Hand-over note after the visit to the regional rescue and police units

They need a portable reconnaissance quadcopter with a stabilised camera. One person carries it in a rucksack, puts it together in the field and looks over a site before anyone goes in. They would order through our catalogue, as other units do. We expect 100 a year. This is a premium product: reliability in the field comes before price, but weight and repair cost will be compared.

What they asked for:

- Take-off mass at most 3.25 kg, battery and camera included.
- 40 minutes of hover in calm air on one charge. Their vehicles carry chargers for 18 V lithium packs.
- Taken apart and put together without tools. Each packed piece must fit a compartment of 370 x 370 x 150 mm.
- A damaged arm is exchanged on site, and it must be impossible to fit the wrong one. The battery is changed by hand.
- Flight in a fresh breeze, up to 10.7 m/s, and in rain and dust to IP54.
- It must hold its place when satellite reception is lost, for example beside tall buildings.
- Live pictures by day and night at 2 km. The camera looks from 20 degrees above the horizon to straight down, with a zoom range of at least 15 times at 1280 x 720.
- Landings at a sink rate of 1 m/s.
- A carrying handle that takes a 100 N pull.
- One button on the aircraft that cuts all power, and a USB-C socket for data.

Our shop has the usual means of a small aircraft-equipment maker: machining, sheet work, several kinds of polymer printing, routing and electronics assembly. Suppliers cover castings, mouldings, springs, rubber, coatings and circuit boards. Carbon-fibre parts are bought finished; nobody here cuts carbon sheet.

## Design

**What the brief asks of the aircraft**

At 3.25 kg the rotors carry 32 N in hover. A 10.7 m/s side wind on about 0.055 m² gives some 5 N of drag (0.5 x 1.225 x 10.7² x 1.2 x 0.055), so wind needs control margin more than lift. I size each rotor for 15 N: 60 N in all, 1.9 times the weight.

**Endurance sets rotors and battery**

1. *Four 406 mm propellers.* Ideal hover power is 32^1.5 / √(2 x 1.225 x 0.518) = 160 W. At 55 % overall efficiency that is 290 W, and the electronics add about 32 W: some 320 W. Propellers of 330 mm would need about 390 W and end the flight after 33 minutes.

2. *Fifteen 21700 cells, five in series and three in parallel.* This gives 18 V, 15 Ah and 270 Wh. With a fifth kept back, 216 / 320 = 0.67 h. Ten cells save 345 g but give only about 31 minutes.

3. *Direct-drive motors, 380 rpm/V.* Full thrust asks about 0.28 N m (103 W ideal / 0.65 / 565 rad/s); the motor gives 0.35 peak. Hover asks 0.15 against 0.24 rated. Two 4 x 9 x 4 bearings carry each shaft. Four motors at 15 A and the electronics at their peak draw about 63 A, below the 70 A fuse and the cells' 75 A.

**Rotors clear of the nose, arms that come off**

4. *Rotor axes 345 mm from the centre.* Neighbours are 488 mm apart, which leaves 82 mm between discs and 11 mm to the nose's lower corners. At 330 mm the blades would strike those corners. The propellers hang under the arm tips, and each rotor leans 1 degree about its arm to help yaw.

5. *Plug-in arms.* Hinged arms folded along the body lose: 86 mm of fuselage plus a 46 mm pod on each side makes 178 mm, over the 150 mm limit. Each arm is a bought 16 x 14 mm carbon tube. Thrust bends it by 15 N x 247 mm at the ferrule's end, or 22 MPa on 166 mm³.

6. *A hand-turned collar, M24 x 1.5.* It draws the arm's ferrule onto an aluminium socket. Two pins enter the ferrule's slots more than 5 mm before the contacts meet. The thinner pin sits at an angle of its own in each socket, 60 or 120 degrees to one side or the other of the thicker, so any other arm stops before its contacts meet. If it only told the directions of rotation apart, the two arms of one direction, one with a green lamp and one with a red, would fit each other's sockets. One O-ring seals the joint and another drags in the collar to lock it.

7. *Folding blades.* Each turns on a stainless pivot between two 7075 plates. A wave washer alone sets the friction, so the blade can centre itself. With the hub across the arm, both blades fold along the tube.

**A narrow body that opens from both sides**

8. *A nylon spine, two shells and two inner plates.* Boards fixed inside the shells would tie the harness to the covers. Here they stand on 2 mm phenolic plates beside the spine, and only a lamp lead has to be unplugged with each shell. Seven 70 mm spacers tie the shells together. Their collars stop on the spine's port face and set the squeeze of the side seals, 3 mm foam pressed to 2.

9. *A node box for the arms.* It holds the four sockets and the speed controllers. These are drawn up against an aluminium lid through thermal pads, so their heat leaves without an opening.

10. *Cooling.* A 40 mm fan blows through the body from a louvred, filtered inlet. The outlets have filters too, and the belly drains.

**Holding position and staying in contact**

11. The satellite antenna lies under the crown, with the compass behind it, over 130 mm from the pan motor's magnets. A lidar and an optical flow camera look down from a tray under the battery for use without satellites. The mesh radio's two antennas hang from the same tray.

**A camera for day and night**

12. *Two driven axes.* A third motor would add weight, so roll is corrected in the picture. Tilt stops at 25 degrees up and 95 down. A 70 g head balanced to 1 mm asks 0.0007 N m; the tilt motor gives 0.005. The pan motor gives 0.02 N m for roughly 0.00006 kg m²; slip-ring drag remains to be measured.

13. *Four silicone balls.* At 0.8 N/mm each under 0.13 kg they resonate at 25 Hz, below the rotors' 62 to 90 Hz.

14. *Fixed lenses.* A zoom lens doesn't fit the 11 mm barrels. Lenses of 3 and 20 mm give 6.7 times, and cropping 3840 pixels to 1280 gives 3 more: 20 times. A thermal camera serves at night. The head's rear cover is finned aluminium and takes the electronics' heat.

**Legs without carbon plate**

15. Four legs are bonded into a hub that a hand nut holds under the body. Carbon plate would be lighter, but we can't cut it and would have to buy the legs finished. For now they are phenolic laminate, 8 mm thick at the hub and tapering to 4 at the foot. I estimate 71 N per leg at 1 m/s and buckling at 108 N, still to be tested.

**Making 100 a year**

- Spine, shells, node, pods and pack: sintered PA12. Moulds for so many different shapes wouldn't pay at this volume. Sliding and bonded fits get clearance; the fits that matter are reamed or drilled in jigs.
- Sockets, ferrules, spacers, pivots and trunnion: turned. Propeller plates and the head's rear cover: milled.
- Legs and inner plates: routed. Lid, gimbal mount, battery strips and gaskets: laser-cut.
- Motors, blades, tubes, cells, cameras and most electronics: bought.

**Assembly and service**

1. Fit inserts, seals, landing post, nose parts, fan, antenna and compass to the spine.
2. Build the gimbal on the bench. Thread its leads through the hollow trunnion, close the head last, then button the gimbal into the spine.
3. Add plates, boards, harness and spacers.
4. Fit node, controllers, lid and sensor tray, and plug them in while both sides are open. Then close the shells and fit the handle.
5. Bond and pin the empty arms in a jig. Then draw in three phase leads and a lamp pair. The motor has bullet connectors in the pod, so it changes without soldering.
6. Weld and wire the cell block before it slides into its case.
7. Fit legs, arms, propellers and battery.

**Check against the brief**

The changes named below, on weight, legs, motors, handle and master switch, aren't in the model yet; it can't be released until they are.

- Mass 3.25 kg: missed. I estimate 3.25 kg before cables and 3.32 kg with them. At least 70 g must come off, first by buying the legs and inner plates ready cut in thinner carbon; what that saves, and whether the thinner legs still bear a landing, has to be worked out, and a broken leg will cost more to replace.
- 40 minutes: just missed on paper. At 3.32 kg, with a fifth of the charge kept back, the sum gives 39. Without the surplus 70 g it gives 40 (216 / 320 = 0.67 h); to be tested.
- 18 V pack: met in voltage. Whether the vehicles' chargers take its XT90 plug is to be tested; if they don't, an adapter lead must be added.
- Packed size: met. The body is 314 x 282 x 114 mm, the leg cross 329 x 329 x 79, an arm about 334 long and, with its blades folded, under 80 wide and high.
- No tools: met for arms and battery, to be tested for the legs. Their nut has a nylon insert, and its drag may be too much for a hand on a 31 mm grip. In that case it needs a wider grip, or a plain nut with a catch. A propeller change needs a hex key.
- Wrong arm refused: met. Each of the four sockets has its coding pin at an angle of its own, and only its own arm has the slot to match. That makes four ferrules to turn instead of two; the sockets stay alike, with a hole for each of the four angles.
- Wind: to be tested. On an empty pack thrust may fall to 1.3 times the weight, so the aircraft must land early.
- IP54, position hold, the 2 km link, the steadiness of the picture and its use at night: to be tested. The motors are open below, so they must be ordered with coated windings and sealed bearings.
- Camera angles: met, with 5 degrees spare before each stop. Looking up, the wide picture takes in the front propellers.
- Zoom: met at 20 times, but between 3 and 6.7 times the wide picture is enlarged and softens. Whether the units can work with this, and with the propellers in view, has yet to be asked.
- Landing at 1 m/s: to be tested. A side knock of about 44 N at a foot may break a leg, so the strips beside its inner window must be widened, and a landing on one or two legs worked out.
- Handle: to be tested. The tube sees only 5 MPa at its root (100 N x 58 mm / 1,106 mm³), but an insert melted into the nylon spine may carry 270 N (6.2 N m / 23 mm). The 23 mm under it is tight for gloves, so the handle must be raised; the packed body, 282 mm high, leaves room for that.
- Power button: missed so far. The latching button is to open a master switch on the power board, whose circuit has still to be worked out: it must carry 63 A, shed its heat, and cut the speed controllers and both converters.
- USB-C: met. The socket is in the nose.
- Premium cost and repair cost: not costed. Both must be worked out before the aircraft enters the catalogue; as the legs are bonded in, a broken one costs a whole cross.

design.py (build123d, millimetres) builds the pieces and their assembly, and ends with product, the parts list, where each made piece names the folder of its shop programs. Its other words: bodies: what moves as one, the first standing still; joins: how the copies of a body hold; joints: a tree, each at 0 in the pose drawn; stops: copies that meet at the end of a range; cables: drawn only; order: each copy with the way it comes from, and how far; show: about six seconds of the product at work; yearly: how many are made in a year; spec: the ratings, loads, sizes and flows of such a product; drives: what moves each axis; balances: it walks, flies, swims or balances. Part 1 of 4:

FILE: design.py
"""Reconnaissance quadcopter. The nose points to -y, port is +x, the origin lies on the floor under the leg hub."""

import math
from functools import cache

from build123d import *


CUT = Mode.SUBTRACT
SIDES = (-1, 1)  # starboard, port
GAP = 0.3  # at sintered pieces

# Fuselage; points are (y, z)
HALF_W, WALL, BEVEL, KEEL_BEVEL = 40.5, 1.3, 10, 1.5
NOSE_Y, NAPE_Y, CHEST_Y, TAIL_Y = -161, -48, -71, 128
CROWN_Z, BACK_Z, BOX_Z, CHIN_Z, BELLY_Z = 316, 222, 218, 169, 80
PROFILE = dict(
    brow=(NOSE_Y, 291.5), crown=(-137, CROWN_Z), poll=(NAPE_Y, CROWN_Z), nape=(NAPE_Y, BACK_Z), back=(28, BACK_Z), loin=(36, BOX_Z),
    rump=(TAIL_Y, BOX_Z), tail=(TAIL_Y, 88), heel=(120, BELLY_Z), belly=(-57, BELLY_Z), breast=(CHEST_Y, 96), chest=(CHEST_Y, 165),
    throat=(-75, CHIN_Z), chin=(-142, CHIN_Z), lip=(NOSE_Y, 188))
NOTCH_FRONT, NOTCH_SIDE, NOTCH_TIPS = (214, 264), (207.5, 272), (204, 275.5)  # finger notches in the nose's edges
BELLY_RUNOUT, BACK_RUNOUT = (23, 29, 36), (20, 16, 28)  # where a bevel ends on the rim, on the side and on the edge
COLLAR_RELIEF, COLLAR_RELIEF_Z = 3, (226, 232, 254, 260)  # in the nape's edges, where the front collars turn
PANEL = [(-58, 296.5), (-124, 296.5), (-136, 284.5), (-136, 197), (-131, 192), (-61, 192), (-43.5, 174.5), (-43.5, 109.5), (121, 109.5), (121, 203), (-58, 203)]
PANEL_STEP = [(-60, 296), (-129.5, 296), (-140.5, 285), (-140.5, 195), (-133, 187.5), (-63, 187.5), (-48.5, 173), (-48.5, 105.5), (120.5, 105.5), (120.5, 200), (-60, 200)]  # half as high, along its front and foot
PANEL_RISE, PANEL_SLOPE = 2.5, 2
PANEL_X = HALF_W + PANEL_RISE
SHELL_SCREWS = [(-151, 284), (-151, 195.5), (-53, 284), (24.5, 212), (123, 212), (123, 90.5), (-50.5, 100)]
SPACER_D, SPACER_BORE, SPACER_L, SPACER_THREAD = 5, 2.5, 70, 7
SPACER_COLLAR, SPACER_SEAT = (6, 1.5), 5.05  # the collar stops on the spine's port face; the seat is reamed
STATUS_AT, STATUS_PITCH, STATUS_EAR, STATUS_PAD_X = (-119.5, 279), 31, 1.2, 37
EXHAUST_X, EXHAUST_Z, EXHAUST_W, FILTER_T = 20, range(264, 280, 4), 18, 2

# Spine: the black band and the pads that show between the shells
BAND_HALF, BAND_RISE, LEDGE_HALF, RIM_DEPTH = 5.5, 1, 8, 5
LEDGE = (-LEDGE_HALF, LEDGE_HALF)
LAP, RIM_WALL = 3, 1.2  # of the pads under the shells, and of the band's channel
BLEND = 2.5  # where the band widens into a pad, and at the pads' corners
SEAL_T, SEAL_GAP, SEAL_W = 3, 2, 1.5  # the foam strip that each shell's edge presses into its groove: free, squeezed and wide
SEAL_SEAT = GAP - SEAL_GAP  # the groove's floor, from the edge of band and pads
FACE_HALF, FACE_Z = 16.5, (204.5, 263.5)
FACE_Y = (NOSE_Y - BAND_RISE, NOSE_Y + RIM_DEPTH)
RANGER_Z, RANGER_EYES, RANGER_PITCH, USB_Z, USB_PITCH, BUTTON_Z = 253.5, 10.4, 27, 238.5, 22, 218
NOSE_GASKET = 1
BROW_Z, BROW_R, BROW_W = (262.5, 247, 227), 21, 27
FAN_Z, FAN_SIZE, FAN_T, FAN_PITCH, FAN_WALL, FAN_PAD = 132.5, 40, 10, 32, 4.5, (24, 22.5)  # 40 mm fan
HOOK_W, HOOK_T, HOOK_BARB, HOOK_ROOM = 8, 1.4, 0.6, 0.2  # four hooks keep the fan on the back of its wall, with room past their barbs
GRILLE_W, GRILLE_H, GRILLE_T, LOUVRE_PITCH, GRILLE_PITCH = 49, 47, 4, 4.9, (36, 32)
KEEL_HALF, KEEL_Y, KEEL_TOP = 18, (-53, 35.5), 83
RAIL_HALF, RAIL_Z = 16.5, 74.5  # square, so the hub seats all four ways round
SADDLE_SCREWS = [(-14, 88.5), (14, 88.5)]  # tie the keel to the frame plates
DECK_HALF, DECK_Y, DECK_Z = 28, (-26, 62), (216, 223)
SHELF_HALF, SHELF_Y, SHELF_Z = 22, (-136, -84), (293, 295.5)  # satellite antenna shelf
COMPASS_SIZE, COMPASS_Y, COMPASS_Z, COMPASS_SOCKET = 14, -73, SHELF_Z[1] - 1, (-4.5, 0, 4, 8, 3)  # in a recess behind the antenna, far from the gimbal's magnets
LAMP_PLUG, LAMP_PLUG_AT = (12, 4.3, 3.2), (-90, 293.5)  # a mated pair; the status lamps' are stuck on the shelf's edges
BAY_HALF, BAY_Y, BAY_Z, BAY_WALL, LINTEL_Z = 31, 35.5, (95.5, 199.5), 2.5, 208.5
LATCHES = [(-18, 204.5), (18, 204.5)]  # the battery's captive thumb screws, (x, z)

# Carry handle
HANDLE_D, HANDLE_WALL, HANDLE_Z, HANDLE_END = 32, 1.6, 302, 75
HANDLE_ROOT, HANDLE_TOP = NAPE_Y + BAND_RISE, CROWN_Z + BAND_RISE
HANDLE_HOLES, HANDLE_PITCH, HANDLE_CAP_SCREW = 55, 21, 71
TAB_HALF, TAB_END, TAB_T, TAB_SCREWS = 7, -98, 3, (-62, -76)
HANDLE_BOLTS = [(0, 294), (0, 310)]

# Frame plates and what they carry: (centre, hole pitches)
PLATE_T, STANDOFF_H, STUD_L, PCB_T, EDGING_T = 2, 5, 5, 1.6, 0.8
PLATE_X = LEDGE_HALF + PLATE_T
BOARD_X = PLATE_X + STANDOFF_H
PLATE_OUTLINE = [(-138, 182.5), (-138, 230), (-130, 238), (-130, 266), (-138, 274), (-138, 291), (-58, 291), (-58, 214), (17, 214), (31, 200), (31, 154), (26, 148), (26, 108), (31, 102), (31, KEEL_TOP), (-42, KEEL_TOP), (-42, 103), (-51, 109), (-51, 166), (-67.5, 182.5)]
PLATE_SCREWS = [(-132, 186.5), (-132, 286), (-64, 286), (-24, 209.5), (26, 190), (26, 91), (-35, 91)]
KEEL_WAY, POWER_WAY, SIGNAL_WAY = ((0, 97), (16, 10)), ((6, 186), (26, 30)), ((-61, 198), (12, 22))
PLATE_WINDOWS = [((-97, 254), (50, 60)), ((-97, 204), (30, 28)), ((-127.5, 209), (11, 30)), ((-12, 138), (54, 52)), ((-31, 187), (22, 24)), KEEL_WAY, POWER_WAY, SIGNAL_WAY]
CHEST_SEAT, HEAD_SEAT, CHIN_SEAT, STACK_SEAT = ((-12, 138), (64, 48)), ((-97, 252), (60, 44)), ((-97, 204), (40, 24)), ((-31, 187), (30.5, 30.5))
SEAT_MARGIN = 4
LAMP_BOARD = (14.5, 6.8, 1)
# On the power board, from its centre: the speed controllers' sockets along the top edge, the supply sockets along the front edge, the button's on a skirt below the seat
SUPPLY_SOCKETS, BUTTON_SOCKET, BOARD_SKIRT = (-32.2, (-16, -6, 4, 15)), (29, -31), 7
ESC_SOCKETS, ESC_PADS_V, ESC_POLES = (-21.6, -7.2, 7.2, 21.6), 14, 5  # XT30

# Battery: 5S3P of 21700 cells lying across the box
CELL_D, CELL_L, CELL_PITCH, ROW_PITCH, STRIP_T, STRIP_W = 21.2, 70.2, 22.2, 19.25, 0.3, 8
CELL_BUTTON, PAPER_T = 10, 0.3  # the plus pole stands as high above the can's rim as the insulating ring is thick
PACK_HALF, PACK_WALL, PACK_Y, PACK_Z = 37.5, 1.4, (36, TAIL_Y), (95.8, 199.2)
HOLDER_D = CELL_D + 2
FIRST_CELL = (59.2, PACK_Z[0] + PACK_WALL + HOLDER_D / 2)  # the holders stand on the case's floor
CELLS = [[(FIRST_CELL[0] + (k + row % 2 / 2) * CELL_PITCH, FIRST_CELL[1] + row * ROW_PITCH) for k in range(3)] for row in range(5)]
PACK_SCREWS = [(y, z) for y in (41, 124) for z in (99.8, 195.2)]
PACK_LEAD, RUNNER_X = 2, (27.5, 30.5)
PLUG_SIZE, PLUG_L, PLUG_POLES, PLUG_PINS = (10, 21), (20, 10, 12), 10.9, 25.15  # XT90: its section; the male housing, the female nose and body; the board pins, and how far they lie from the mating face
PLUG_AT, PLUG_FLANGE, PLUG_FLOAT = (BOARD_X + PCB_T + PLUG_SIZE[0] / 2, 128), (27, 2), 0.5
BATTERY_PADS = [(PACK_Y[0] - PLUG_PINS - CHEST_SEAT[0][0], PLUG_AT[1] - CHEST_SEAT[0][1] + side * PLUG_POLES / 2) for side in SIDES]  # plus and minus, on the power board
FUSE_AT, FUSE_PITCH, FUSE_H, BLADE_T, LUG_L = (-11, 128), 30, 8.3, 0.8, 13  # MIDI fuse
PAD_T, PAD_Y, PAD_Z = 1, (58, 120), (104.5, 190.5)
HOLDER_T, HOLDER_X, END_TAB = 5.5, 29.5, 12
BMS_SIZE, BMS_Y, BMS_Z, CHEEKS_X = (56, 46), 43, 168, (27, 29.5)  # the monitor's back lies on the fuse cover's cheeks, which sit on the cell holders
PLUG_SEAT = (PLUG_AT[0] - PLUG_SIZE[0] / 2 - PLUG_FLOAT - 2, PLUG_FLANGE[0] + 2 * PLUG_FLOAT + 6)  # its inner edge and its height
FOAM_T, FOAM_GAP = 2, 1.4  # foam gaskets, free and squeezed
PLATE_Y, PLATE_HALF, PLATE_Z = (TAIL_Y + FOAM_GAP, TAIL_Y + 3), 39.5, (92.5, LINTEL_Z)  # the pack's back plate
EAR_Y, LOOP_Z, LOOP_SIZE = TAIL_Y + 8.5, 140, (38, 15, 7)  # the finger loop's opening: width, depth, height
THUMB_L, THUMB_THREAD = 13, 4.3

# Sensor tray and radio antennas
TRAY = [(27, 22), (27, 35), (37.5, 44), (37.5, 120)]
TRAY_Z, TRAY_WALL, TRAY_WAY_Z, TRAY_HATCH = 76, 1.6, 88, (36, (45, 117))
TRAY_SCREWS = [(x, y) for x in (-17, 17) for y in (52, 110)]
LIDAR_Y, LIDAR_EYES, FLOW_Y, DRAIN_X, DRAIN_Y = 92, 13, 66, 13, 39
STUB_AT, STUB_RAKE, STUB_D, STUB_L, STUB_SEAT = (29, 76.5, 78), 40, 11, 34, 3

# Landing module; leg points are (radius, z)
HUB_Z, HUB_PLATE_Z, HUB_HALF, HUB_CORE, HUB_REACH, CLEVIS_W = 53.5, 72, 20, 15, 27, 16
LEG_T, FOOT_T, LEG_TAPER = 8, 4, (95, 231)
LEG_ROOT, POCKET_Z, POCKET_R = 8, 56, 17  # the root lies against the hub's plate, bedded in epoxy on the floor of a pocket
LEG_OUTLINE = [(LEG_ROOT, POCKET_Z + GAP), (POCKET_R + 0.5, POCKET_Z + GAP), (POCKET_R + 3, 52.8), (212.5, 6), (213.7, 3.4), (227.5, -0.5), (230.3, 6.2), (28, HUB_PLATE_Z), (LEG_ROOT, HUB_PLATE_Z)]
LEG_RADII = [1, 2, 0, 0, 1.5, 2.5, 2.5, 0, 1]
LEG_WINDOWS = [[(38, 65.2), (38, 51.9), (89, 39.5), (89, 48.4)], [(100, 44.8), (100, 37.2), (151.5, 24.6), (151.5, 28.2)]]
LEG_WINDOW_R = 1.6
LEG_PINS, LEG_PIN_D, LEG_HOLE_D = [(13, 60.5), (22.5, 67)], 3, 3.1
KNOB_D, KNOB_H, KNOB_FLUTES, KNOB_NUT_Z = 31, 15, 24, 49.5
POST_D, POST_HEX, POST_HEAD, POST_SHOULDER, POST_TIP, POST_THREAD = 10, 13, 4, 55, 38.5, 8
POST_BORE = (7, 28)  # from the head

# Arm node
ROTOR_Y, ROTOR_R, ARM_Z, DROOP = 15, 345, 249.5, 7
CANT = 1  # each rotor leans about its arm, the way that helps yaw
ARM_HEADINGS = (225, 315, 135, 45)  # front starboard, front port, rear starboard, rear port
ROTOR_NAMES = ("front starboard", "front port", "rear starboard", "rear port")
SPIN = (1, -1, -1, 1)  # 1: anticlockwise from above
PROP_HEADINGS = (137, 44, 44, 141)
NODE_HALF, NODE_CORNER, NODE_Z, NODE_WALL, NODE_FLOOR = 46, 48, (227.5, 258.3), 2, 3
NODE_RIM = (7, 2.5)  # takes the arms' moment round the opening
NODE_SCREWS = [(17.5, 0), (-17.5, 0), (0, 30), (0, -30)]
DECK_GROOVE = (4.5, 7.5)  # for a gasket round screws and duct, from the edge of the node's foot
LID_SCREWS = [(39.5, 0), (-39.5, 0), (0, 39.5), (0, -39.5)]
LID_T, SQUEEZE = 1, 0.8
LID_Z = NODE_Z[1] + FOAM_GAP
DUCT_Y, DUCT_L, DUCT_W = 8, 24, 13  # way for the harness through deck and node
DUCT_WALL, DUCT_TOP = 1.5, 228  # the duct's spigot locates the node and stands above its floor
ESC_R, ESC_SIZE, ESC_PAD, ESC_PITCH = 20.5, (24, 12, 3.5), (14, 12, 1), 19
ESC_Z, ESC_LIFT = LID_Z - ESC_PAD[2] * SQUEEZE, 0.6  # two screws lift it off its cradle until its bosses meet the lid
ESC_SOCKET, ESC_LAMP_SOCKET = (-8, 8), (-1.5, 4.3)  # along the controller, and height
MR30_SIZE, MR30_POLES, MR30_NOSE, MR30_GRIP = (11.5, 5.2), 3.5, (9.9, 3.6, 6), 5  # Amass MR30: three poles, 15 A rated and 30 A peak
TIE_T, TIE_Z = 1.5, (252, 257.5)  # ties from socket to socket, which cradle the speed controllers

# Arm coupling; stations are measured along the arm from the rotor centre
SOCKET_S, SOCKET_D, SOCKET_FLANGE, SOCKET_BORE = (39, 56, 59, 70), 22, 30, 19
SOCKET_TAIL, FERRULE_WAY = (16, 41), (15, 57.5)  # diameter and station
COUPLING_D, COUPLING_PITCH = 24, 1.5  # M24 x 1.5
RELIEF_D, RELIEF_S, DRAG_BORE = 21.6, (60, 62.5), 24.1  # an O-ring 21 x 1.5 in the thread's relief drags in the collar and locks it
INSERT_D, MATING_S, INSERT_L = 12, 44, 10  # five-pole connector
INSERT_FLANGE, INSERT_RIB, INSERT_STOP = (15, 1), (3, 7), 10  # the receptacle's flange, both inserts' key, the bore behind the plug
SPIGOT_D, FERRULE_FLANGE, FERRULE_D, FERRULE_S = 18.9, 22, 20, (44.2, 70, 74, 99)
WAIST_D, WAIST_S = 18.6, (76, 90)  # under the collar
RING_S, RING_GROOVE = 62, (16.6, 2)  # O-ring 16 x 1.5
# Two pins through the socket's wall clock it in the node and the arm in it. They enter 5 mm before the contacts; the thin one's angle tells the four arms apart
KEY_S, KEY_D, CODE_D, CODE_ANGLES, KEY_R = 53.5, 3, 2.5, (120, -120, -60, 60), (8, 13)
KEY_PLAY, KEY_PRESS, KEY_FLARE, KEY_FLOOR, CODE_FLOOR = 0.06, 0.02, (0.8, 1.5), 5.5, 7.7
COLLAR_S, COLLAR_D, COLLAR_GRIP, COLLAR_NOSE, COLLAR_BORE = (59.5, 68, 70, 88, 91.5), 30, 27, 23.5, 20.4
RECESS_D, RECESS_S = 22.4, (77.5, 87.5)  # inside the grip
FLUTES, FLUTE_D, FLUTE_DEPTH, FLUTE_S = 14, 4, 0.8, 73
TUBE_D, TUBE_BORE, TUBE_L, GLUE_GAP = 16, 14, 250, 0.2
TUBE_S = FERRULE_S[1]
CROSS_S, CROSS_HOLE, TUBE_PIN_S, TUBE_PIN_D, TUBE_PIN_L = 305, 3.1, 84, 2, 18  # the pod's screw; a pin through ferrule and tube

# Motor pod; heights are measured from the motor's base face
MOTOR_Z, POD_R, POD_Z, POD_CHAMFER, POD_ROOM = 215, 23, (-9.5, 6), 3, 17
SHANK_S, SHANK_W, SHANK_BOSS = 296, 21, 2.5
MOTOR_PCD, MOTOR_SEAT = 25, 4  # 4 x M3 on a 25 circle
LIMITER_D, LIMITER_FLANGE = 4.8, (7, 0.6)  # the motor's screws clamp these sleeves and not the nylon
BULLET_D, BULLET_L, BULLET_R = 3.2, 15, 17.6  # the motor's three connectors lie in saddles beside its base
BULLET_SEATS = [(105, -2.1), (105, -5.9), (-105, -5.9)]  # angle from outward, and height
POD_WALL, POD_ROOF, THROAT = 1.8, 1.6, (7.5, 3.3)  # the way from the tube: half its width, and its top
LAMP_X, LAMP_Z, LENS_W, LENS_X, LENS_Z = 19, 1, 7, (14.5, 20.5, 26.5), (-6.5, 8.5, 11.5)
BELL_D, BELL_FACE, SHAFT_D, PROP_PITCH = 44.4, -21.5, 4, 12  # propeller face: 2 x M3, 12 apart
MOTOR_BEARINGS, CLIP_Z = (-16.5, -6.5), -2.5

# Folding propeller
PROP_R, PIVOT_R, HUB_W, UPPER_T, LOWER_T, ROOT_T, WASHER_T = 203, 18, 15, 2.5, 1.5, 3, 0.3
UPPER_Z = BELL_FACE - UPPER_T
ROOT_Z = UPPER_Z - WASHER_T - ROOT_T
WAVE_H = 0.5  # wave washer as fitted
LOWER_Z = ROOT_Z - WASHER_T - WAVE_H - LOWER_T
PIVOT_D, PIVOT_HEAD, PIVOT_SEAT, PIVOT_POCKET = 5, (7, 0.7), (5, 1.5), (11.4, 7.1)  # the head is a hexagon, held in a pocket of the lower plate
PIVOT_L = UPPER_Z + PIVOT_SEAT[1] - LOWER_Z - PIVOT_HEAD[1]
HUB_SINK, HUB_SINK_D = 1, 6.2
FOLD = (-104, 136)  # a blade folds until it meets the hub

# Gimbal
PAN_Y, TILT_Z = -112, 122
WELL_HALF, WELL_Z = 22, (176, 178)
MOUNT_SIZE, MOUNT_Z, MOUNT_T = (49, 44), 166, 2
DAMPER_PITCH, BASE_PITCH, PAN_PCD, FORK_PCD, TILT_PCD, BELL_PCD = (30, 18), 33, 19, 16, 11, 11
# The gimbal's leads end in JST SUR plugs of 8 ways, 7.8 x 3 x 1.8, which pass end first with their wires through 4.2
LEAD_WAY, LEAD_HOLE, SLIT_W = 4.5, 1.5, 0.3
DAMPER_NECK, WELL_WAY, SLIP_D, SLIP_STUB = 4.5, 20, 7.9, (6, 2.4)  # the slip ring's stub and its flat
BASE_SIZE, BASE_Z, BASE_GASKET, BASE_SINK = 40, 155, 2, 3
BASE_TOP = MOUNT_Z - BASE_GASKET * SQUEEZE
PAN_D, PAN_LEAD, TILT_D, TILT_X = 28, (-6, 6), 18, 14
FORK_Z, FORK_HALF, FORK_DEPTH, CHEEK_X, CHEEK_R = (146.5, 153.5), 24, 10, 21, 8.5
FORK_SCREW, FORK_SINK = (-16.5, 149.5), 2.2
WINDOW_Z, RIBBON_SLOT, TONGUE_L = (9.5, 15), 0.7, 1.5  # the plugs' way through the idle cheek; the cap's tongue fills it down to a slot for the ribbons
IDLE_SEAT = (9.96, 3)  # bearing MR106, reamed
TILT_RANGE, LUG_R, LUG_ANGLE = (-25, 95), (7.3, 9.3), 20  # hard stops, 5 degrees past the working travel
HEAD_W, HEAD_H, HEAD_R, HEAD_WALL, HEAD_GASKET = 37, 38, 6, 1.5, 2
HEAD_Y, HEAD_CHAMFER = (-5.5, 10.5, 17.5), 4  # face, seam and back, from the tilt axis
FINS, FIN_T, FIN_GAP, FIN_H, FIN_HALF = 7, 1.2, 2, 3, 11
REAR_FLOOR, REAR_STEP, LAND_Z, REAR_SINK = 16.3, 13.5, 10.8, (4.4, 14)  # inside the rear cover
CORE_L, DAY_L, CORE_PAD, ENCODER_Z, ENCODER_PAD = 11, (7, 9), 6, -2.3, 0.5
SEAM_Y = HEAD_Y[1] + HEAD_GASKET * SQUEEZE
LENS_Y, THERMAL_AT, THERMAL_D, DAY_AT, DAY_D = -18, (0, 6.5), 17.8, (7.9, -11.5), 11
# Each daylight camera sits in a reamed bore; its ear stops on a seat, is clocked by a peg and clamped by the screw between the two
DAY_BORE, DAY_SEAT, DAY_EAR, DAY_PEG, PEG_D, PEG_L = 11.05, (4, 1.5, -7.5), 1.5, (1.7, -15.5), 1.5, 2  # the seat's half width, face and top
HEAD_SCREWS, HEAD_SINK, HEAD_THREAD = [(14, 13), (-14.6, -5.5)], 0.5, 3.5  # from the face and from the back
TRUNNION_D, TRUNNION_BORE, TRUNNION_L, TRUNNION_HEAD = 6, LEAD_WAY, 10, (7, 0.5)
TRUNNION_SEAT, AXIS_HOLE, CUP_FLOOR, KEY_WAY = 5.96, 3.96, 1.5, 3.2  # reamed in line for the trunnion and the tilt motor's pilot; the ways for its screws

TAP_PILOT = {2.2: 1.7, 2.9: 2.2}  # pilot holes of thread-forming screws in nylon


# ---------------------------------------------------------------- features and places

def both(half):
    return -half, half


def about(middle, size):
    return middle - size / 2, middle + size / 2


def grid(pitches, centre=(0, 0)):
    return [(centre[0] + i * pitches[0] / 2, centre[1] + j * pitches[1] / 2) for i in SIDES for j in SIDES]


def ring(d, count, start=0):
    return [(d / 2 * math.cos(a), d / 2 * math.sin(a)) for a in (math.radians(start + 360 * k / count) for k in range(count))]


def place(origin, z=(0, 0, 1), x=None):
    return Plane(origin=origin, x_dir=x, z_dir=z).location


def on_side(side, x, at):
    """A frame on the starboard or port side at (y, z): its z points outward, its y upward."""
    return place((side * x, *at), (side, 0, 0), (0, side, 0))


def inset(points, depth):
    """The corners of a polygon whose edges have moved inward by depth."""
    corners = [Vector(*p) for p in points]
    turn = math.copysign(1, sum(a.cross(b).Z for a, b in zip(corners, corners[1:] + corners[:1])))
    normals = [Vector(0, 0, turn).cross(b - a).normalized() for a, b in zip(corners, corners[1:] + corners[:1])]
    moved = [p + (m + n) * (depth / (1 + m.dot(n))) for p, m, n in zip(corners, normals[-1:] + normals[:-1], normals)]
    return [(p.X, p.Y) for p in moved]


def toward(a, b, length):
    share = length / math.dist(a, b)
    return tuple(p + (q - p) * share for p, q in zip(a, b))


def outline(points, plane=Plane.XY, radii=0):
    """A polygon, with one radius or a radius for each corner."""
    with BuildSketch(plane) as sketch:
        Polygon(*points, align=None)
        for point, radius in zip(points, radii if isinstance(radii, list) else [radii] * len(points)):
            if radius:
                fillet(sketch.vertices().sort_by_distance((*point, 0))[0], radius)
    return sketch.sketch


def rectangle(u, v):
    return [(u[0], v[0]), (u[1], v[0]), (u[1], v[1]), (u[0], v[1])]


ACROSS = {"x": Plane.YZ, "y": Plane.XZ, "z": Plane.XY}  # sketches in (y, z), (x, z) and (x, y)


def across(axis, station):
    return ACROSS[axis].offset(-station if axis == "y" else station)


def way(axis):
    return Vector(*(axis == name for name in "xyz"))


def prism(axis, points, span, mode=Mode.ADD, radii=0):
    extrude(outline(points, across(axis, span[0]), radii), amount=span[1] - span[0], dir=way(axis), mode=mode)


def block(x, y, z, mode=Mode.ADD):
    with Locations((sum(x) / 2, sum(y) / 2, sum(z) / 2)):
        Box(*(abs(b - a) for a, b in (x, y, z)), mode=mode)


def rounds(axis, d, centres, span, mode=Mode.ADD):
    """Bosses or holes of one diameter along an axis."""
    plane = across(axis, sum(span) / 2)
    with Locations(*(plane.location * Pos(*centre) for centre in centres)):
        Cylinder(d / 2, abs(span[1] - span[0]), mode=mode)


def rod(frames, d, span, mode=Mode.ADD):
    """Bosses or holes along the z axes of some frames."""
    with Locations(*(frame * Pos(0, 0, sum(span) / 2) for frame in frames)):
        Cylinder(d / 2, abs(span[1] - span[0]), mode=mode)


def lead_in(frames, d, mouth, inward, size=0.5):
    """Chamfers the mouths of bores along the z axes of some frames."""
    with Locations(*(frame * Pos(0, 0, mouth + inward * size / 2) for frame in frames)):
        Cone(*(d / 2 + size, d / 2)[::inward], size, mode=CUT)


def slots(axis, centres, length, width, span, mode=CUT, angle=0):
    with BuildSketch(across(axis, span[0])) as sketch:
        with Locations(*centres):
            SlotOverall(length, width, rotation=angle)
    extrude(sketch.sketch, amount=span[1] - span[0], dir=way(axis), mode=mode)


def turned(section, mode=Mode.ADD):
    """A section of (diameter, z) revolved about z."""
    revolve(outline([(d / 2, z) for d, z in section], Plane.XZ), Axis.Z, mode=mode)


def hexagon(flats, start=0):
    return ring(flats / math.cos(math.pi / 6), 6, start)


O = [(0, 0)]
ARMS = [Pos(0, ROTOR_Y, ARM_Z) * Rot(0, 0, bearing) * Rot(0, 90 + DROOP, 0) * Rot(0, 0, CANT * spin) for bearing, spin in zip(ARM_HEADINGS, SPIN)]  # z along the arm, x downward
ARM_IN_POD = Pos(-ROTOR_R, 0, ARM_Z - MOTOR_Z) * Rot(0, 90 + DROOP, 0)
PODS = [arm * ARM_IN_POD.inverse() for arm in ARMS]  # x outward
PROPS = [pod * Rot(0, 0, prop - arm) for pod, prop, arm in zip(PODS, PROP_HEADINGS, ARM_HEADINGS)]
BLADES = [prop * Rot(0, 0, turn) * Pos(PIVOT_R, 0, 0) for prop in PROPS for turn in (0, 180)]
BULLETS = [Rot(0, 0, angle) * place((BULLET_R, 0, z), (0, math.copysign(1, angle), 0), (1, 0, 0)) for angle, z in BULLET_SEATS]  # in a pod; z points from the motor's lead to the arm's
CROSS_BOLT = Pos(0, 0, CROSS_S) * Rot(0, -90, 0)  # z upward, square to the arm
LEGS = [Rot(0, 0, heading) * Rot(90, 0, 0) for heading in ARM_HEADINGS]
STUBS = [Pos(side * STUB_AT[0], *STUB_AT[1:]) * Rot(STUB_RAKE, 0, 0) for side in SIDES]
STATUS = [on_side(side, 0, STATUS_AT) * Rot(0, 0, side * 45) for side in SIDES]
NODE = Pos(0, ROTOR_Y, 0)
PAN = Pos(0, PAN_Y, 0)
HEAD = Pos(0, PAN_Y, TILT_Z)
FLIP = Rot(180, 0, 0)
AFT, FORE, PORT, STARBOARD, UP, DOWN = (0, 1, 0), (0, -1, 0), (1, 0, 0), (-1, 0, 0), (0, 0, 1), (0, 0, -1)


# ---------------------------------------------------------------- fuselage

def side_outline(depth=0):
    return inset(list(PROFILE.values()), depth)


def bevel(half, size, stations, tip=None):
    """Cuts a facet from the side's edge. A station is its point on the rim and its point on the side; it runs out at tip."""
    points = [p for rim, side in stations for p in ((half - size, *rim), (half, *side), (half, *rim))]
    ConvexPolyhedron(points + ([(half, *tip)] if tip else []), mode=CUT)


@cache
def fuselage(wall=0):
    """The port half of the faceted skin or, with a wall, of the room inside it."""
    half, size = HALF_W - wall, BEVEL - wall / 2
    rim, side = (dict(zip(PROFILE, side_outline(depth))) for depth in (wall, wall + size))
    corner = lambda name: (rim[name], side[name])
    with BuildPart() as skin:
        prism("x", side_outline(wall), (0, half))
        poll = rim["poll"], (rim["poll"][0], side["crown"][1])
        keel = (BELLY_RUNOUT[0] + 2 * wall, rim["belly"][1]), (BELLY_RUNOUT[1] + 2 * wall, side["belly"][1])
        nape = tuple((NAPE_Y - wall, rim["nape"][1] - drop) for drop in (0, size))
        back = tuple((y + 2 * wall, z) for y, (_, z) in zip(BACK_RUNOUT, nape))
        under = [corner(name) for name in ("chin", "throat", "chest", "breast", "belly")] + [keel]
        for pair in ((poll, corner("crown")), (nape, back), *zip(under, under[1:])):
            bevel(half, size, pair)
        bevel(half, size, [keel], (BELLY_RUNOUT[2] + 2 * wall, rim["belly"][1]))
        bevel(half, size, [back], (BACK_RUNOUT[2] + 2 * wall, rim["nape"][1]))
        tips, run = COLLAR_RELIEF_Z[::3], grown(COLLAR_RELIEF_Z[1:3], 2 * wall)
        relief = [((NAPE_Y - wall, z), (NAPE_Y - wall / 2 - COLLAR_RELIEF, z)) for z in run]
        bevel(half, COLLAR_RELIEF - wall / 2, relief)
        for station, tip in zip(relief, grown(tips, 2 * wall)):
            bevel(half, COLLAR_RELIEF - wall / 2, [station], (NAPE_Y - wall, tip))
        if wall:
            nose = [corner(name) for name in ("crown", "brow", "lip", "chin")]
            for pair in zip(nose, nose[1:]):
                bevel(half, size, pair)
        else:
            for start, end, on_rim, on_flank in (("crown", "brow", 23, 10), ("chin", "lip", 15.5, 3.5)):
                facet = toward(rim[start], rim[end], on_rim), toward(side[start], side[end], on_flank)
                bevel(half, size, (corner(start), facet))
                bevel(half, size, [facet], rim[end])
            notch = [((NOSE_Y, front), (NOSE_Y + size, flank)) for front, flank in zip(NOTCH_FRONT, NOTCH_SIDE)]
            bevel(half, size, notch)
            for station, tip in zip(notch, NOTCH_TIPS):
                bevel(half, size, [station], (NOSE_Y, tip))
            fine = dict(zip(PROFILE, side_outline(KEEL_BEVEL)))
            edge = [(keel[0], (keel[0][0], BELLY_Z + KEEL_BEVEL)), (rim["heel"], fine["heel"]), (rim["tail"], fine["tail"])]
            for pair in zip(edge, edge[1:]):
                bevel(half, KEEL_BEVEL, pair)
    return skin.part


def grown(span, by=GAP):
    return span[0] - by, span[1] + by


def pad_plan(axis, half, span, through, gap=0, mode=Mode.ADD):
    """A pad that the band blends into at both ends, with a gap round it."""
    band, side, (start, end), hollow = BAND_HALF + gap, half + gap, grown(span, gap), BLEND - gap
    port = [(band, start - hollow - 1), (band, start), (side, start), (side, end), (band, end), (band, end + hollow + 1)]
    prism(axis, port + [(-x, v) for x, v in reversed(port)], through, mode, 2 * [0, hollow, BLEND + gap, BLEND + gap, hollow, 0])


WELL_PAD = WELL_HALF - SEAL_SEAT  # the seal lies on the well's wall


def seam(gap, mode):
    """The room of the spine's band and pads in the shells, with a gap round them."""
    block(both(BAND_HALF + gap), grown((NOSE_Y, TAIL_Y)), grown((BELLY_Z, CROWN_Z)), mode)
    pads = [("y", FACE_HALF, FACE_Z, FACE_Y),
            ("z", WELL_PAD, about(PAN_Y, 2 * WELL_PAD), (CHIN_Z - 1, CHIN_Z + LAP)),
            ("y", FAN_PAD[0], about(FAN_Z, 2 * FAN_PAD[1]), (CHEST_Y - 1, CHEST_Y + FAN_WALL)),
            ("z", KEEL_HALF, KEEL_Y, (BELLY_Z - 1, KEEL_TOP)),
            ("z", DECK_HALF, DECK_Y, DECK_Z),
            ("z", FACE_HALF, (NAPE_Y - RIM_DEPTH, NAPE_Y + BEVEL), about(CROWN_Z, 4)),
            ("y", FACE_HALF, (HANDLE_Z - FACE_HALF, CROWN_Z + BEVEL), about(NAPE_Y, 4)),
            ("y", BAY_HALF, (LOOP_Z, LINTEL_Z + 0.7), (TAIL_Y - RIM_DEPTH, TAIL_Y + 1))]
    for pad in pads:
        pad_plan(*pad, gap, mode)
    block(both(BAY_HALF + gap), (TAIL_Y - RIM_DEPTH, TAIL_Y + 1), (BAY_Z[0] - BAY_WALL - gap, LOOP_Z), mode)


def battery_mouth():
    block((0, PACK_HALF + 0.5), (TAIL_Y - RIM_DEPTH, TAIL_Y + 1), (BAY_Z[0] - GAP, BAY_Z[1] + 2), CUT)


@cache
def make_port_shell():
    step_x = HALF_W + PANEL_RISE / 2
    with BuildPart() as bosses:
        rounds("x", SPACER_D + 3.5, SHELL_SCREWS, (SPACER_L / 2 - 3, HALF_W - WALL / 2))
    with BuildPart() as room:
        add(fuselage(WALL))
        add(bosses.part, mode=CUT)
    with BuildPart() as shell:
        add(fuselage())
        for plan, top, slope in ((PANEL, PANEL_X, PANEL_SLOPE), (PANEL_STEP, step_x, PANEL_RISE / 2)):
            loft([outline(inset(plan, -slope), across("x", HALF_W)), outline(plan, across("x", top))], ruled=True)
        add(room.part, mode=CUT)
        for plan, top in ((PANEL, PANEL_X), (PANEL_STEP, step_x)):
            prism("x", inset(plan, WALL / 2), (HALF_W - WALL - 1, top - WALL), CUT)
        rounds("x", SPACER_D + 0.5, SHELL_SCREWS, (0, SPACER_L / 2), CUT)
        lead_in([on_side(1, 0, point) for point in SHELL_SCREWS], SPACER_D + 0.5, SPACER_L / 2 - 3, 1, 0.7)
        rounds("x", 3.4, SHELL_SCREWS, (0, HALF_W), CUT)
        # Openings for the spine, the battery and the sensor tray
        seam(GAP, CUT)
        battery_mouth()
        block((0, TRAY_HATCH[0]), TRAY_HATCH[1], (BELLY_Z - 1, BELLY_Z + WALL + 1), CUT)
        # Cooling air leaves under louvres that shed rain
        slots("y", [(EXHAUST_X, z) for z in EXHAUST_Z], EXHAUST_W, 2, (NAPE_Y - WALL - 1, NAPE_Y + 1))
        for z in EXHAUST_Z:
            prism("x", [(NAPE_Y, z + 1.2), (NAPE_Y + 2.4, z - 1.2), (NAPE_Y + 2.4, z + 0.2), (NAPE_Y, z + 2.6)], about(EXHAUST_X, EXHAUST_W + 2))
        # Seat of the status lamp
        slots("x", [STATUS_AT], STATUS_PITCH + 7, 7, (STATUS_PAD_X, PANEL_X - 1), Mode.ADD, 45)
        slots("x", [STATUS_AT], LAMP_BOARD[0] - 0.5, 5, (STATUS_PAD_X, PANEL_X), CUT, 45)
        rod([STATUS[1] * Pos(x, 0) for x in both(STATUS_PITCH / 2)], TAP_PILOT[2.9], (STATUS_PAD_X, PANEL_X), CUT)
    return shell.part


def make_starboard_shell():
    with BuildPart() as shell:
        add(mirror(make_port_shell(), Plane.YZ, mode=Mode.PRIVATE))
    return shell.part


@cache
def seal_run(thickness, width):
    """The port seam from the battery's lintel over the nose to the keel, behind which the belly drains: so thick from the groove's floor, and so wide from the ledge."""
    with BuildPart() as gap:
        seam(SEAL_SEAT + thickness, Mode.ADD)
        seam(SEAL_SEAT, CUT)
        battery_mouth()
        block((0, HALF_W), (TRAY[0][1] - GAP, TAIL_Y + 1), (RAIL_Z, BAY_Z[1]), CUT)
    with BuildPart() as run:
        prism("x", side_outline(WALL + GAP - width), (0, HALF_W))
        prism("x", side_outline(WALL + GAP), (0, HALF_W), CUT)
        add(gap.part, mode=Mode.INTERSECT)
    return run.part


def make_port_seal():
    """A foam strip, stuck in the spine's groove under the band's lip; the shell's screws squeeze it by a third"""
    with BuildPart() as seal:
        add(seal_run(SEAL_T, SEAL_W))
    return seal.part


def make_starboard_seal():
    with BuildPart() as seal:
        add(mirror(make_port_seal(), Plane.YZ, mode=Mode.PRIVATE))
    return seal.part


def rain_brow(top):
    """A curved lip over one of the nose's fittings."""
    with BuildSketch(across("y", FACE_Y[0])) as sketch:
        with Locations((0, top - BROW_R)):
            Circle(BROW_R)
            Circle(BROW_R - 1.2, mode=CUT)
        with Locations((0, top)):
            Rectangle(BROW_W, BROW_R, mode=Mode.INTERSECT)
    with BuildPart() as brow:
        extrude(sketch.sketch, amount=3)
        rounds("z", 80, [(0, FACE_Y[0] + 37.2)], about(top, BROW_R), Mode.INTERSECT)
    return brow.part


def spine_rim():
    """The band, with a ledge under each shell's edge and gaps where the pads take over."""
    flats = [(about(PAN_Y, MOUNT_SIZE[1] + 2), (CHIN_Z - BAND_RISE, CHIN_Z)), ((CHEST_Y - BAND_RISE, CHEST_Y), about(FAN_Z, GRILLE_H + 2 * GAP)),
             ((TRAY[0][1] - GAP, TRAY[-1][1] + 2), (RAIL_Z, BELLY_Z)), ((TAIL_Y, TAIL_Y + BAND_RISE), grown(PLATE_Z))]
    with BuildPart() as channel:
        prism("x", side_outline(RIM_WALL - BAND_RISE), both(BAND_HALF + SEAL_SEAT - RIM_WALL))
        for y, z in flats:
            block(LEDGE, grown(y, RIM_WALL), grown(z, RIM_WALL), CUT)
    with BuildPart() as rim:
        prism("x", side_outline(-BAND_RISE), both(BAND_HALF))
        prism("x", side_outline(WALL + GAP), LEDGE)
        prism("x", side_outline(RIM_DEPTH), LEDGE, CUT)
        add(channel.part, mode=CUT)
        for span in ((-LEDGE_HALF, -BAND_HALF), both(BAND_HALF - RIM_WALL), (BAND_HALF, LEDGE_HALF)):
            prism("x", side_outline(WALL + GAP + RIM_WALL), span, CUT)
        for y, z in flats:
            block(LEDGE, y, z, CUT)
        block(LEDGE, FACE_Y, grown(FACE_Z, -1), CUT)
        block(LEDGE, about(PAN_Y, 2 * WELL_HALF - 1), (CHIN_Z, WELL_Z[1]), CUT)
        block(LEDGE, (CHEST_Y, CHEST_Y + RIM_DEPTH), about(FAN_Z, 2 * FAN_PAD[1]), CUT)
        block(LEDGE, TRAY_HATCH[1], (BELLY_Z, BELLY_Z + RIM_DEPTH), CUT)
        block(LEDGE, (TAIL_Y - RIM_DEPTH, TAIL_Y + BAND_RISE), (BAY_Z[0], LINTEL_Z - 0.5), CUT)
        block(LEDGE, about(0, 20), (RAIL_Z, BELLY_Z + RIM_DEPTH), CUT)
        block(LEDGE, grown(DECK_Y, -1), DECK_Z, CUT)
        block(LEDGE, grown(DECK_Y, -1), (BOX_Z - RIM_DEPTH, DECK_Z[0]), CUT)
    return rim.part


NOSE_HOLES = [(x, z) for z, pitch in ((RANGER_Z, RANGER_PITCH), (USB_Z, USB_PITCH)) for x in both(pitch / 2)]


def spine_face():
    """The nose panel."""
    with BuildPart() as face:
        prism("y", rectangle(both(FACE_HALF), FACE_Z), FACE_Y, radii=BLEND)
        pad_plan("y", FACE_HALF, FACE_Z, (FACE_Y[0], NOSE_Y))
        back = (FACE_Y[0] + 2, FACE_Y[1])
        prism("y", rectangle(both(FACE_HALF - 3.5), (FACE_Z[0] + 3.5, USB_Z - 6)), back, CUT, 2)
        rounds("y", 17, [(0, BUTTON_Z)], back)
        slots("y", [(0, RANGER_Z)], RANGER_EYES + 10.4, 10.4, FACE_Y)
        slots("y", [(0, USB_Z)], 15, 6.4, (FACE_Y[0], FACE_Y[0] + 1))
        slots("y", [(0, USB_Z)], 9.4, 3.7, FACE_Y)  # USB-C shell, 8.9 x 3.2
        rounds("y", 12.3, [(0, BUTTON_Z)], FACE_Y, CUT)
        rounds("y", TAP_PILOT[2.2], NOSE_HOLES, back, CUT)
        add([rain_brow(z) for z in BROW_Z])
    return face.part


def spine_well():
    """The recess for the gimbal's dampers"""
    with BuildPart() as well:
        block(both(WELL_HALF), about(PAN_Y, 2 * WELL_HALF), (CHIN_Z, WELL_Z[1]))
        ledge = CHIN_Z + WALL + GAP
        pad_plan("z", WELL_PAD, about(PAN_Y, 2 * WELL_PAD), (CHIN_Z, ledge), SEAL_SEAT)
        prism("z", rectangle(both(WELL_HALF + LAP), about(PAN_Y, 2 * (WELL_HALF + LAP))), (ledge, ledge + RIM_WALL), radii=BLEND)
        block(both(WELL_HALF - 1.5), about(PAN_Y, 2 * WELL_HALF - 3), (CHIN_Z, WELL_Z[0]), CUT)
        rounds("z", DAMPER_NECK, grid(DAMPER_PITCH, (0, PAN_Y)), WELL_Z, CUT)
        rounds("z", WELL_WAY, [(0, PAN_Y)], WELL_Z, CUT)
    return well.part


def spine_fan_wall():
    """The grille is screwed to its front and the fan is hooked to its back, each by itself."""
    thickness, edge = (CHEST_Y, CHEST_Y + FAN_WALL), (FAN_SIZE + GAP) / 2
    barb, catch = FAN_SIZE / 2 - HOOK_BARB, FAN_T + HOOK_ROOM
    hook = [(edge, 0), (edge, catch), (barb, catch), (barb, catch + 0.4), (edge, catch + 2), (edge + HOOK_T, catch + 2), (edge + HOOK_T, 0)]
    with BuildPart() as hooks:
        for k in range(4):
            extrude(outline(hook, Plane(Rot(0, 0, 90 * k) * Plane.XZ.location)), amount=HOOK_W / 2, both=True)
    with BuildPart() as wall:
        block(both(FAN_PAD[0]), thickness, about(FAN_Z, 2 * FAN_PAD[1]))
        rounds("y", FAN_SIZE - 2, [(0, FAN_Z)], thickness, CUT)
        for size in ((FAN_SIZE, 2), (2, FAN_SIZE)):  # spokes keep the filter off the fan
            block(about(0, size[0]), (CHEST_Y + FILTER_T, CHEST_Y + FILTER_T + 1.5), about(FAN_Z, size[1]))
        rounds("y", 4, grid(GRILLE_PITCH, (0, FAN_Z)), thickness, CUT)
        add(place((0, thickness[1], FAN_Z), AFT, PORT) * hooks.part)
    return wall.part


def spine_keel():
    """The landing socket, with the square that keys the leg hub. The frame plates stand on it, screwed to two saddles."""
    with BuildPart() as keel:
        prism("z", rectangle(both(KEEL_HALF), KEEL_Y), (BELLY_Z - BAND_RISE, KEEL_TOP), radii=BLEND)
        for span in ((-KEEL_HALF + LAP, -PLATE_X - 1), both(BAND_HALF), (PLATE_X + 1, KEEL_HALF - LAP)):
            block(span, (KEEL_Y[0] + LAP, -HUB_HALF - 6), (BELLY_Z + 0.6, KEEL_TOP), CUT)
        block(both(RAIL_HALF), both(RAIL_HALF), (RAIL_Z, BELLY_Z))
        block(LEDGE, both(SADDLE_SCREWS[1][0]), (KEEL_TOP, KEEL_TOP + POST_HEAD))
        rounds("x", 8, SADDLE_SCREWS, LEDGE)
        for y, z in SADDLE_SCREWS:
            block(LEDGE, about(y, 8), (KEEL_TOP, z))
        block(both(KEEL_HALF), (TRAY[0][1] - GAP, KEEL_Y[1]), (RAIL_Z, BELLY_Z), CUT)
        prism("z", hexagon(POST_HEX + GAP, 30), (KEEL_TOP, KEEL_TOP + POST_HEAD), CUT)
        rounds("z", POST_D + GAP, O, (RAIL_Z, KEEL_TOP), CUT)
    return keel.part


def spine_bay():
    """The battery bay's front wall, floor, roof and lintel"""
    front, floor, roof = (BAY_Y - BAY_WALL, BAY_Y), (BAY_Z[0] - BAY_WALL, BAY_Z[0]), (BAY_Z[1], BAY_Z[1] + 2)
    plug = about(PLUG_AT[0], PLUG_SIZE[0]), about(PLUG_AT[1], PLUG_SIZE[1])
    with BuildPart() as bay:
        block(both(BAY_HALF), (front[0], TAIL_Y), (floor[0], roof[1]))
        block(both(BAY_HALF), (BAY_Y, TAIL_Y), BAY_Z, CUT)
        block(both(KEEL_HALF), front, (KEEL_TOP, floor[0]))
        block(both(BAY_HALF), (TAIL_Y - RIM_DEPTH, TAIL_Y), (roof[0], LINTEL_Z))
        for x, _ in LATCHES:
            block(about(x, 9), (TAIL_Y - 8.5, TAIL_Y), (roof[0], LINTEL_Z))
        prism("z", rectangle(both(27), (57, 105)), floor, CUT, 4)
        for span in ((41, 52), (109, 118)):
            prism("z", rectangle(both(11), span), floor, CUT, 4)
        prism("z", rectangle(both(27), (DECK_Y[1] + 2, 118)), roof, CUT, 4)
        for x in both(17):
            prism("z", rectangle(about(x, 20), (40, 118)), roof, CUT, 4)
            prism("y", rectangle(about(x, 20), (144, 194)), front, CUT, 4)
        prism("y", rectangle((-27, 10), (101, 139)), front, CUT, 4)
        block(grown(plug[0], 1), front, grown(plug[1], 1), CUT)
        rounds("z", 7.5, TRAY_SCREWS, (TRAY_Z + TRAY_WALL, floor[0]))
        rounds("z", TAP_PILOT[2.9], TRAY_SCREWS, (TRAY_Z, floor[0] - 3), CUT)
        slots("y", [(x, TRAY_WAY_Z) for x in both(12.5)], 8.5, 7, front)  # ways for the tray's cables
        rounds("y", 4, LATCHES, (TAIL_Y - 6.5, TAIL_Y), CUT)
    return bay.part

def spine_deck():
    """The arm node's seat."""
    seats = [(x, y + ROTOR_Y) for x, y in NODE_SCREWS]
    with BuildPart() as deck:
        prism("z", rectangle(both(DECK_HALF), DECK_Y), DECK_Z, radii=BLEND)
        for side in SIDES:
            block((side * DUCT_W, side * (DECK_HALF - LAP)), grown(DECK_Y, -LAP), (DECK_Z[0], DECK_Z[1] - 3), CUT)
        block(both(DUCT_W), (BAY_Y, DECK_Y[1] - LAP), (DECK_Z[0], DECK_Z[1] - 3), CUT)
        # Bulkheads and a web down to the battery bay, and a beam forward and up the nape to the handle
        for y in (BAY_Y - BAY_WALL, DECK_Y[1] - BAY_WALL):
            block(both(DECK_HALF - BLEND), (y, y + BAY_WALL), (BAY_Z[1], DECK_Z[1]))
            rounds("y", 9, [(side * x, BAY_Z[1] + 9) for side in SIDES for x in (7, 18)], (y, y + BAY_WALL), CUT)
        block(both(1), (BAY_Y, DECK_Y[1]), (BAY_Z[1], DECK_Z[1]))
        block(LEDGE, (NAPE_Y - RIM_DEPTH, DUCT_Y - DUCT_L), (DECK_Z[0] - 4, BACK_Z - WALL - GAP))
        block(both(BAND_HALF), (NAPE_Y - 8, NAPE_Y), (DECK_Z[0] - 4, CROWN_Z))
        block(both(BAND_HALF), (NAPE_Y, DECK_Y[0]), (DECK_Z[0], BACK_Z))
        rounds("z", 10, seats, (DECK_Z[0] - 1, DECK_Z[1]))
        rounds("z", 5, seats, (DECK_Z[1] - 6.5, DECK_Z[1]), CUT)
        extrude(NODE * node_ring(*DECK_GROOVE, DECK_Z[1], 3, node_foot()), amount=-FOAM_GAP, mode=CUT)
        spigot = DUCT_L + 2 * DUCT_WALL, DUCT_W + 2 * DUCT_WALL
        slots("z", [(0, DUCT_Y)], *spigot, (DECK_Z[1], DUCT_TOP), Mode.ADD, 90)
        chamfer(deck.faces().sort_by(Axis.Z)[-1].edges(), 0.5)
        slots("z", [(0, DUCT_Y)], DUCT_L, DUCT_W, (DECK_Z[0], DUCT_TOP), angle=90)
    return deck.part


def spine_crown():
    """The shelf for antenna and compass, and the handle's seat."""
    depth, height = (NAPE_Y - RIM_DEPTH, HANDLE_ROOT), (HANDLE_Z - FACE_HALF, HANDLE_TOP)
    with BuildPart() as seat:
        block(both(FACE_HALF), depth, height)
        fillet(seat.edges().filter_by(Axis.Z).group_by(Axis.Y)[0] + seat.edges().filter_by(Axis.Y).group_by(Axis.Z)[0], BLEND)
        for x in both(10):
            block(about(x, 7), (depth[0], NAPE_Y - 2), grown(height, -4), CUT)
    with BuildPart() as crown:
        block(both(SHELF_HALF), SHELF_Y, SHELF_Z)
        prism("z", rectangle(both(SHELF_HALF - 5), grown(SHELF_Y, -10)), SHELF_Z, CUT, 4)
        recess = about(0, COMPASS_SIZE + GAP), about(COMPASS_Y, COMPASS_SIZE + GAP)
        block(grown(recess[0], RIM_WALL), (SHELF_Y[1], recess[1][1] + RIM_WALL), SHELF_Z)
        block(*recess, (COMPASS_Z, SHELF_Z[1]), CUT)
        chamfer(crown.edges(Select.LAST).group_by(Axis.Z)[-1], 0.3)
        for y in SHELF_Y:
            block(both(BAND_HALF), about(y, 3), (SHELF_Z[0], CROWN_Z - 2))
        add(seat.part)
        rounds("y", 10, HANDLE_BOLTS, (HANDLE_ROOT - 9, HANDLE_ROOT))
        rounds("z", 9, [(0, y) for y in TAB_SCREWS], (HANDLE_TOP - 8, HANDLE_TOP))
    return crown.part


def spine_bosses():
    """For the frame plates and the spacers, each on a rib to the rim"""
    plate_ribs = [(0, WELL_Z[1] - 1), (0, SHELF_Z[0] + 1), (NAPE_Y - 3, 0), (0, DECK_Z[0] + 2), (BAY_Y - 2, 0), (0, KEEL_TOP), (0, BELLY_Z + 1)]
    spacer_ribs = [(NOSE_Y + 3, 0), (NOSE_Y + 3, 0), (0, 0), (0, DECK_Z[0] + 2), (0, 0), (0, 0), (CHEST_Y + 3, 0)]
    with BuildPart() as bosses:
        rounds("x", 8.5, SHELL_SCREWS, LEDGE)
        prism("x", side_outline(WALL + GAP), LEDGE, Mode.INTERSECT)
        for boss, reach in zip(PLATE_SCREWS + SHELL_SCREWS, plate_ribs + spacer_ribs):
            block(both(BAND_HALF), *(grown(sorted((start, end or start)), 1.2) for start, end in zip(boss, reach)))
        rounds("x", 7.5, PLATE_SCREWS, LEDGE)
        rounds("x", 8.5, SHELL_SCREWS, both(BAND_HALF))
    return bosses.part


def spine_laps():
    """Flanges behind the shells' edges at the pads that face the rain: nose panel, handle seat and deck"""
    root = 1.5  # within the pad
    with BuildPart() as port:
        block((0, FACE_HALF + LAP), FACE_Y, grown(FACE_Z, LAP))
        block((0, FACE_HALF - root), FACE_Y, grown(FACE_Z, -root), CUT)
        block((0, FACE_HALF + LAP), (NAPE_Y - RIM_DEPTH - LAP, NAPE_Y), (HANDLE_Z - FACE_HALF + LAP, CROWN_Z))
        block((0, DECK_HALF + LAP), grown(DECK_Y, LAP), (BOX_Z - RIM_DEPTH, BACK_Z))
        block((0, DECK_HALF - LAP), grown(DECK_Y, -root), (BOX_Z - RIM_DEPTH, BACK_Z), CUT)
        add(fuselage(WALL + GAP), mode=Mode.INTERSECT)
        prism("x", side_outline(2 * WALL + GAP), both(HALF_W), CUT)
    return [port.part, mirror(port.part, Plane.YZ, mode=Mode.PRIVATE)]


def make_spine():
    features = [spine_rim(), spine_face(), spine_well(), spine_fan_wall(), spine_keel(), spine_bay(), spine_deck(), spine_crown(), spine_bosses(), *spine_laps()]
    with BuildPart() as spine:
        add(features)
        rounds("y", 5, HANDLE_BOLTS, (HANDLE_ROOT - 7.5, HANDLE_ROOT), CUT)
        rounds("z", 4, [(0, y) for y in TAB_SCREWS], (HANDLE_TOP - 6.5, HANDLE_TOP), CUT)
        rounds("x", TAP_PILOT[2.9], PLATE_SCREWS + SADDLE_SCREWS, LEDGE, CUT)
        groove = seal_run(SEAL_T + 0.5, WALL + GAP)
        add([groove, mirror(groove, Plane.YZ, mode=Mode.PRIVATE)], mode=CUT)
        rounds("x", SPACER_SEAT, SHELL_SCREWS, LEDGE, CUT)
        for span in ((-BAY_HALF, -LEDGE_HALF), (LEDGE_HALF, BAY_HALF)):
            rounds("x", SPACER_COLLAR[0] + GAP, SHELL_SCREWS, span, CUT)
    return spine.part


def make_frame_plate():
    with BuildPart() as plate:
        prism("z", PLATE_OUTLINE, (0, PLATE_T), radii=4)
        for centre, size in PLATE_WINDOWS:
            prism("z", rectangle(*map(about, centre, size)), (0, PLATE_T), CUT, 4)
        rounds("z", 3.2, PLATE_SCREWS + SADDLE_SCREWS, (0, PLATE_T), CUT)
        rounds("z", 2.7, PLATE_TIES, (0, PLATE_T), CUT)
    return plate.part


PLATE_TIES = [point for centre, pitches in (CHEST_SEAT, HEAD_SEAT, CHIN_SEAT, STACK_SEAT) for point in grid(pitches, centre)]


SPACER_SHOULDER = SPACER_L / 2 + LEDGE_HALF


def make_spacer():
    collar, back = SPACER_COLLAR[0], SPACER_SHOULDER + SPACER_COLLAR[1]
    with BuildPart() as spacer:
        turned([(SPACER_BORE, 0), (SPACER_D - 0.6, 0), (SPACER_D, 0.3), (SPACER_D, SPACER_SHOULDER), (collar, SPACER_SHOULDER), (collar, back), (SPACER_D, back),
                (SPACER_D, SPACER_L - 0.3), (SPACER_D - 0.6, SPACER_L), (SPACER_BORE, SPACER_L)])
        for end, inward in ((0, 1), (SPACER_L, -1)):
            rounds("z", 3, O, (end, end + inward * SPACER_THREAD), CUT)
    return spacer.part


def make_nose_gasket():
    """Between the nose panel and the range finder and USB socket"""
    thickness = (0, NOSE_GASKET)
    with BuildPart() as gasket:
        prism("z", rectangle(both(FACE_HALF), (USB_Z - 4.5, RANGER_Z + 8.5)), thickness, radii=2)
        slots("z", [(0, RANGER_Z)], RANGER_EYES + 10, 10, thickness)
        slots("z", [(0, USB_Z)], 9.1, 3.4, thickness)
        rounds("z", 2.4, NOSE_HOLES, thickness, CUT)
    return gasket.part


def make_well_seal():
    """Closes the gimbal's well round its three leads, which are laid in through two slits; its glue shuts them"""
    thickness = (0, FOAM_T)
    with BuildPart() as seal:
        rounds("z", WELL_WAY + 6, O, thickness)
        slots("z", O, 4, LEAD_HOLE, thickness)
        rounds("z", LEAD_HOLE, [PAN_LEAD], thickness, CUT)
        for x, y in (*O, PAN_LEAD):
            block((-WELL_WAY, x), about(y, SLIT_W), thickness, CUT)
    return seal.part


def make_grille():
    """The fan's inlet; z points out of the chest. The louvres shed rain. With the gimbal turned aside, a hex key reaches its screws, and the filter comes out."""
    with BuildPart() as grille:
        prism("z", rectangle(about(0, GRILLE_W), about(0, GRILLE_H)), (0, GRILLE_T - 2), radii=3)
        rounds("z", FAN_SIZE - 2, O, (0, GRILLE_T), CUT)
        for k in range(-4, 5):
            y = k * LOUVRE_PITCH
            prism("x", [(y + 1.8, 0), (y + 0.4, 0), (y - 1.4, GRILLE_T), (y, GRILLE_T)], about(0, GRILLE_W - 3))
        rounds("z", 6.8, grid(GRILLE_PITCH), (GRILLE_T - 2, GRILLE_T), CUT)
        rounds("z", 3.4, grid(GRILLE_PITCH), (0, GRILLE_T), CUT)
    return grille.part


def make_inlet_filter():
    with BuildPart() as pad:
        rounds("z", FAN_SIZE - 2, O, (0, FILTER_T))
    return pad.part


def make_outlet_filter():
    with BuildPart() as pad:
        prism("z", rectangle(both(11), both(9)), (0, FILTER_T), radii=2)
    return pad.part


def make_status_lens():
    with BuildPart() as lens:
        slots("z", O, STATUS_PITCH + 5.8, 5.8, (0, STATUS_EAR), Mode.ADD)
        loft([outline(rectangle(both(12), both(3.4))), outline(rectangle(both(10.5), both(2.2)), across("z", 3.5))], ruled=True)
        rounds("z", 3.1, [(x, 0) for x in both(STATUS_PITCH / 2)], (0, STATUS_EAR), CUT)
    return lens.part


def make_handle():
    axis, top = [(0, HANDLE_Z)], HANDLE_TOP
    with BuildPart() as handle:
        rounds("y", HANDLE_D, axis, (HANDLE_ROOT, HANDLE_END))
        prism("x", [(TAB_END, top), (HANDLE_ROOT, top), (HANDLE_ROOT, top - 3), (-20, top - 3), (-20, top - 1), (-38, top + TAB_T), (TAB_END + 2, top + TAB_T), (TAB_END, top + 1)], both(TAB_HALF))
        rounds("y", HANDLE_D - 2 * HANDLE_WALL, axis, (HANDLE_ROOT + 4, HANDLE_END), CUT)
        rounds("x", 10, [(HANDLE_HOLES - k * HANDLE_PITCH, HANDLE_Z) for k in range(5)], both(HANDLE_D), CUT)
        rounds("x", 5, [(HANDLE_HOLES - (k + 0.5) * HANDLE_PITCH, HANDLE_Z) for k in range(4)], both(HANDLE_D), CUT)
        slots("z", [(0, y) for y in (28, -10)], 30, 8, (HANDLE_Z - HANDLE_D, HANDLE_Z), angle=90)
        rounds("x", 3.1, [(HANDLE_CAP_SCREW, HANDLE_Z)], both(HANDLE_D), CUT)
        rounds("y", 4.5, HANDLE_BOLTS, (HANDLE_ROOT, HANDLE_ROOT + 4), CUT)
        with Locations(*((0, y, top + TAB_T) for y in TAB_SCREWS)):
            CounterSinkHole(1.7, 3.36, TAB_T, 90)
    return handle.part


def make_handle_cap():
    plug, depth = HANDLE_D - 2 * HANDLE_WALL - GAP, HANDLE_END - HANDLE_CAP_SCREW
    with BuildPart() as cap:
        turned([(0, 3), (HANDLE_D - 5, 3), (HANDLE_D, 0.8), (HANDLE_D, 0), (plug, 0), (plug, -7), (plug - 1, -7.5), (plug - 3, -7.5), (plug - 3, 1), (0, 1)])
        for side in SIDES:
            block((side * (plug / 2 - 4.5), side * (plug / 2 - 1)), both(3.5), (-7.5, 1))
        rounds("x", TAP_PILOT[2.9], [(0, -depth)], both(HANDLE_D), CUT)
    return cap.part
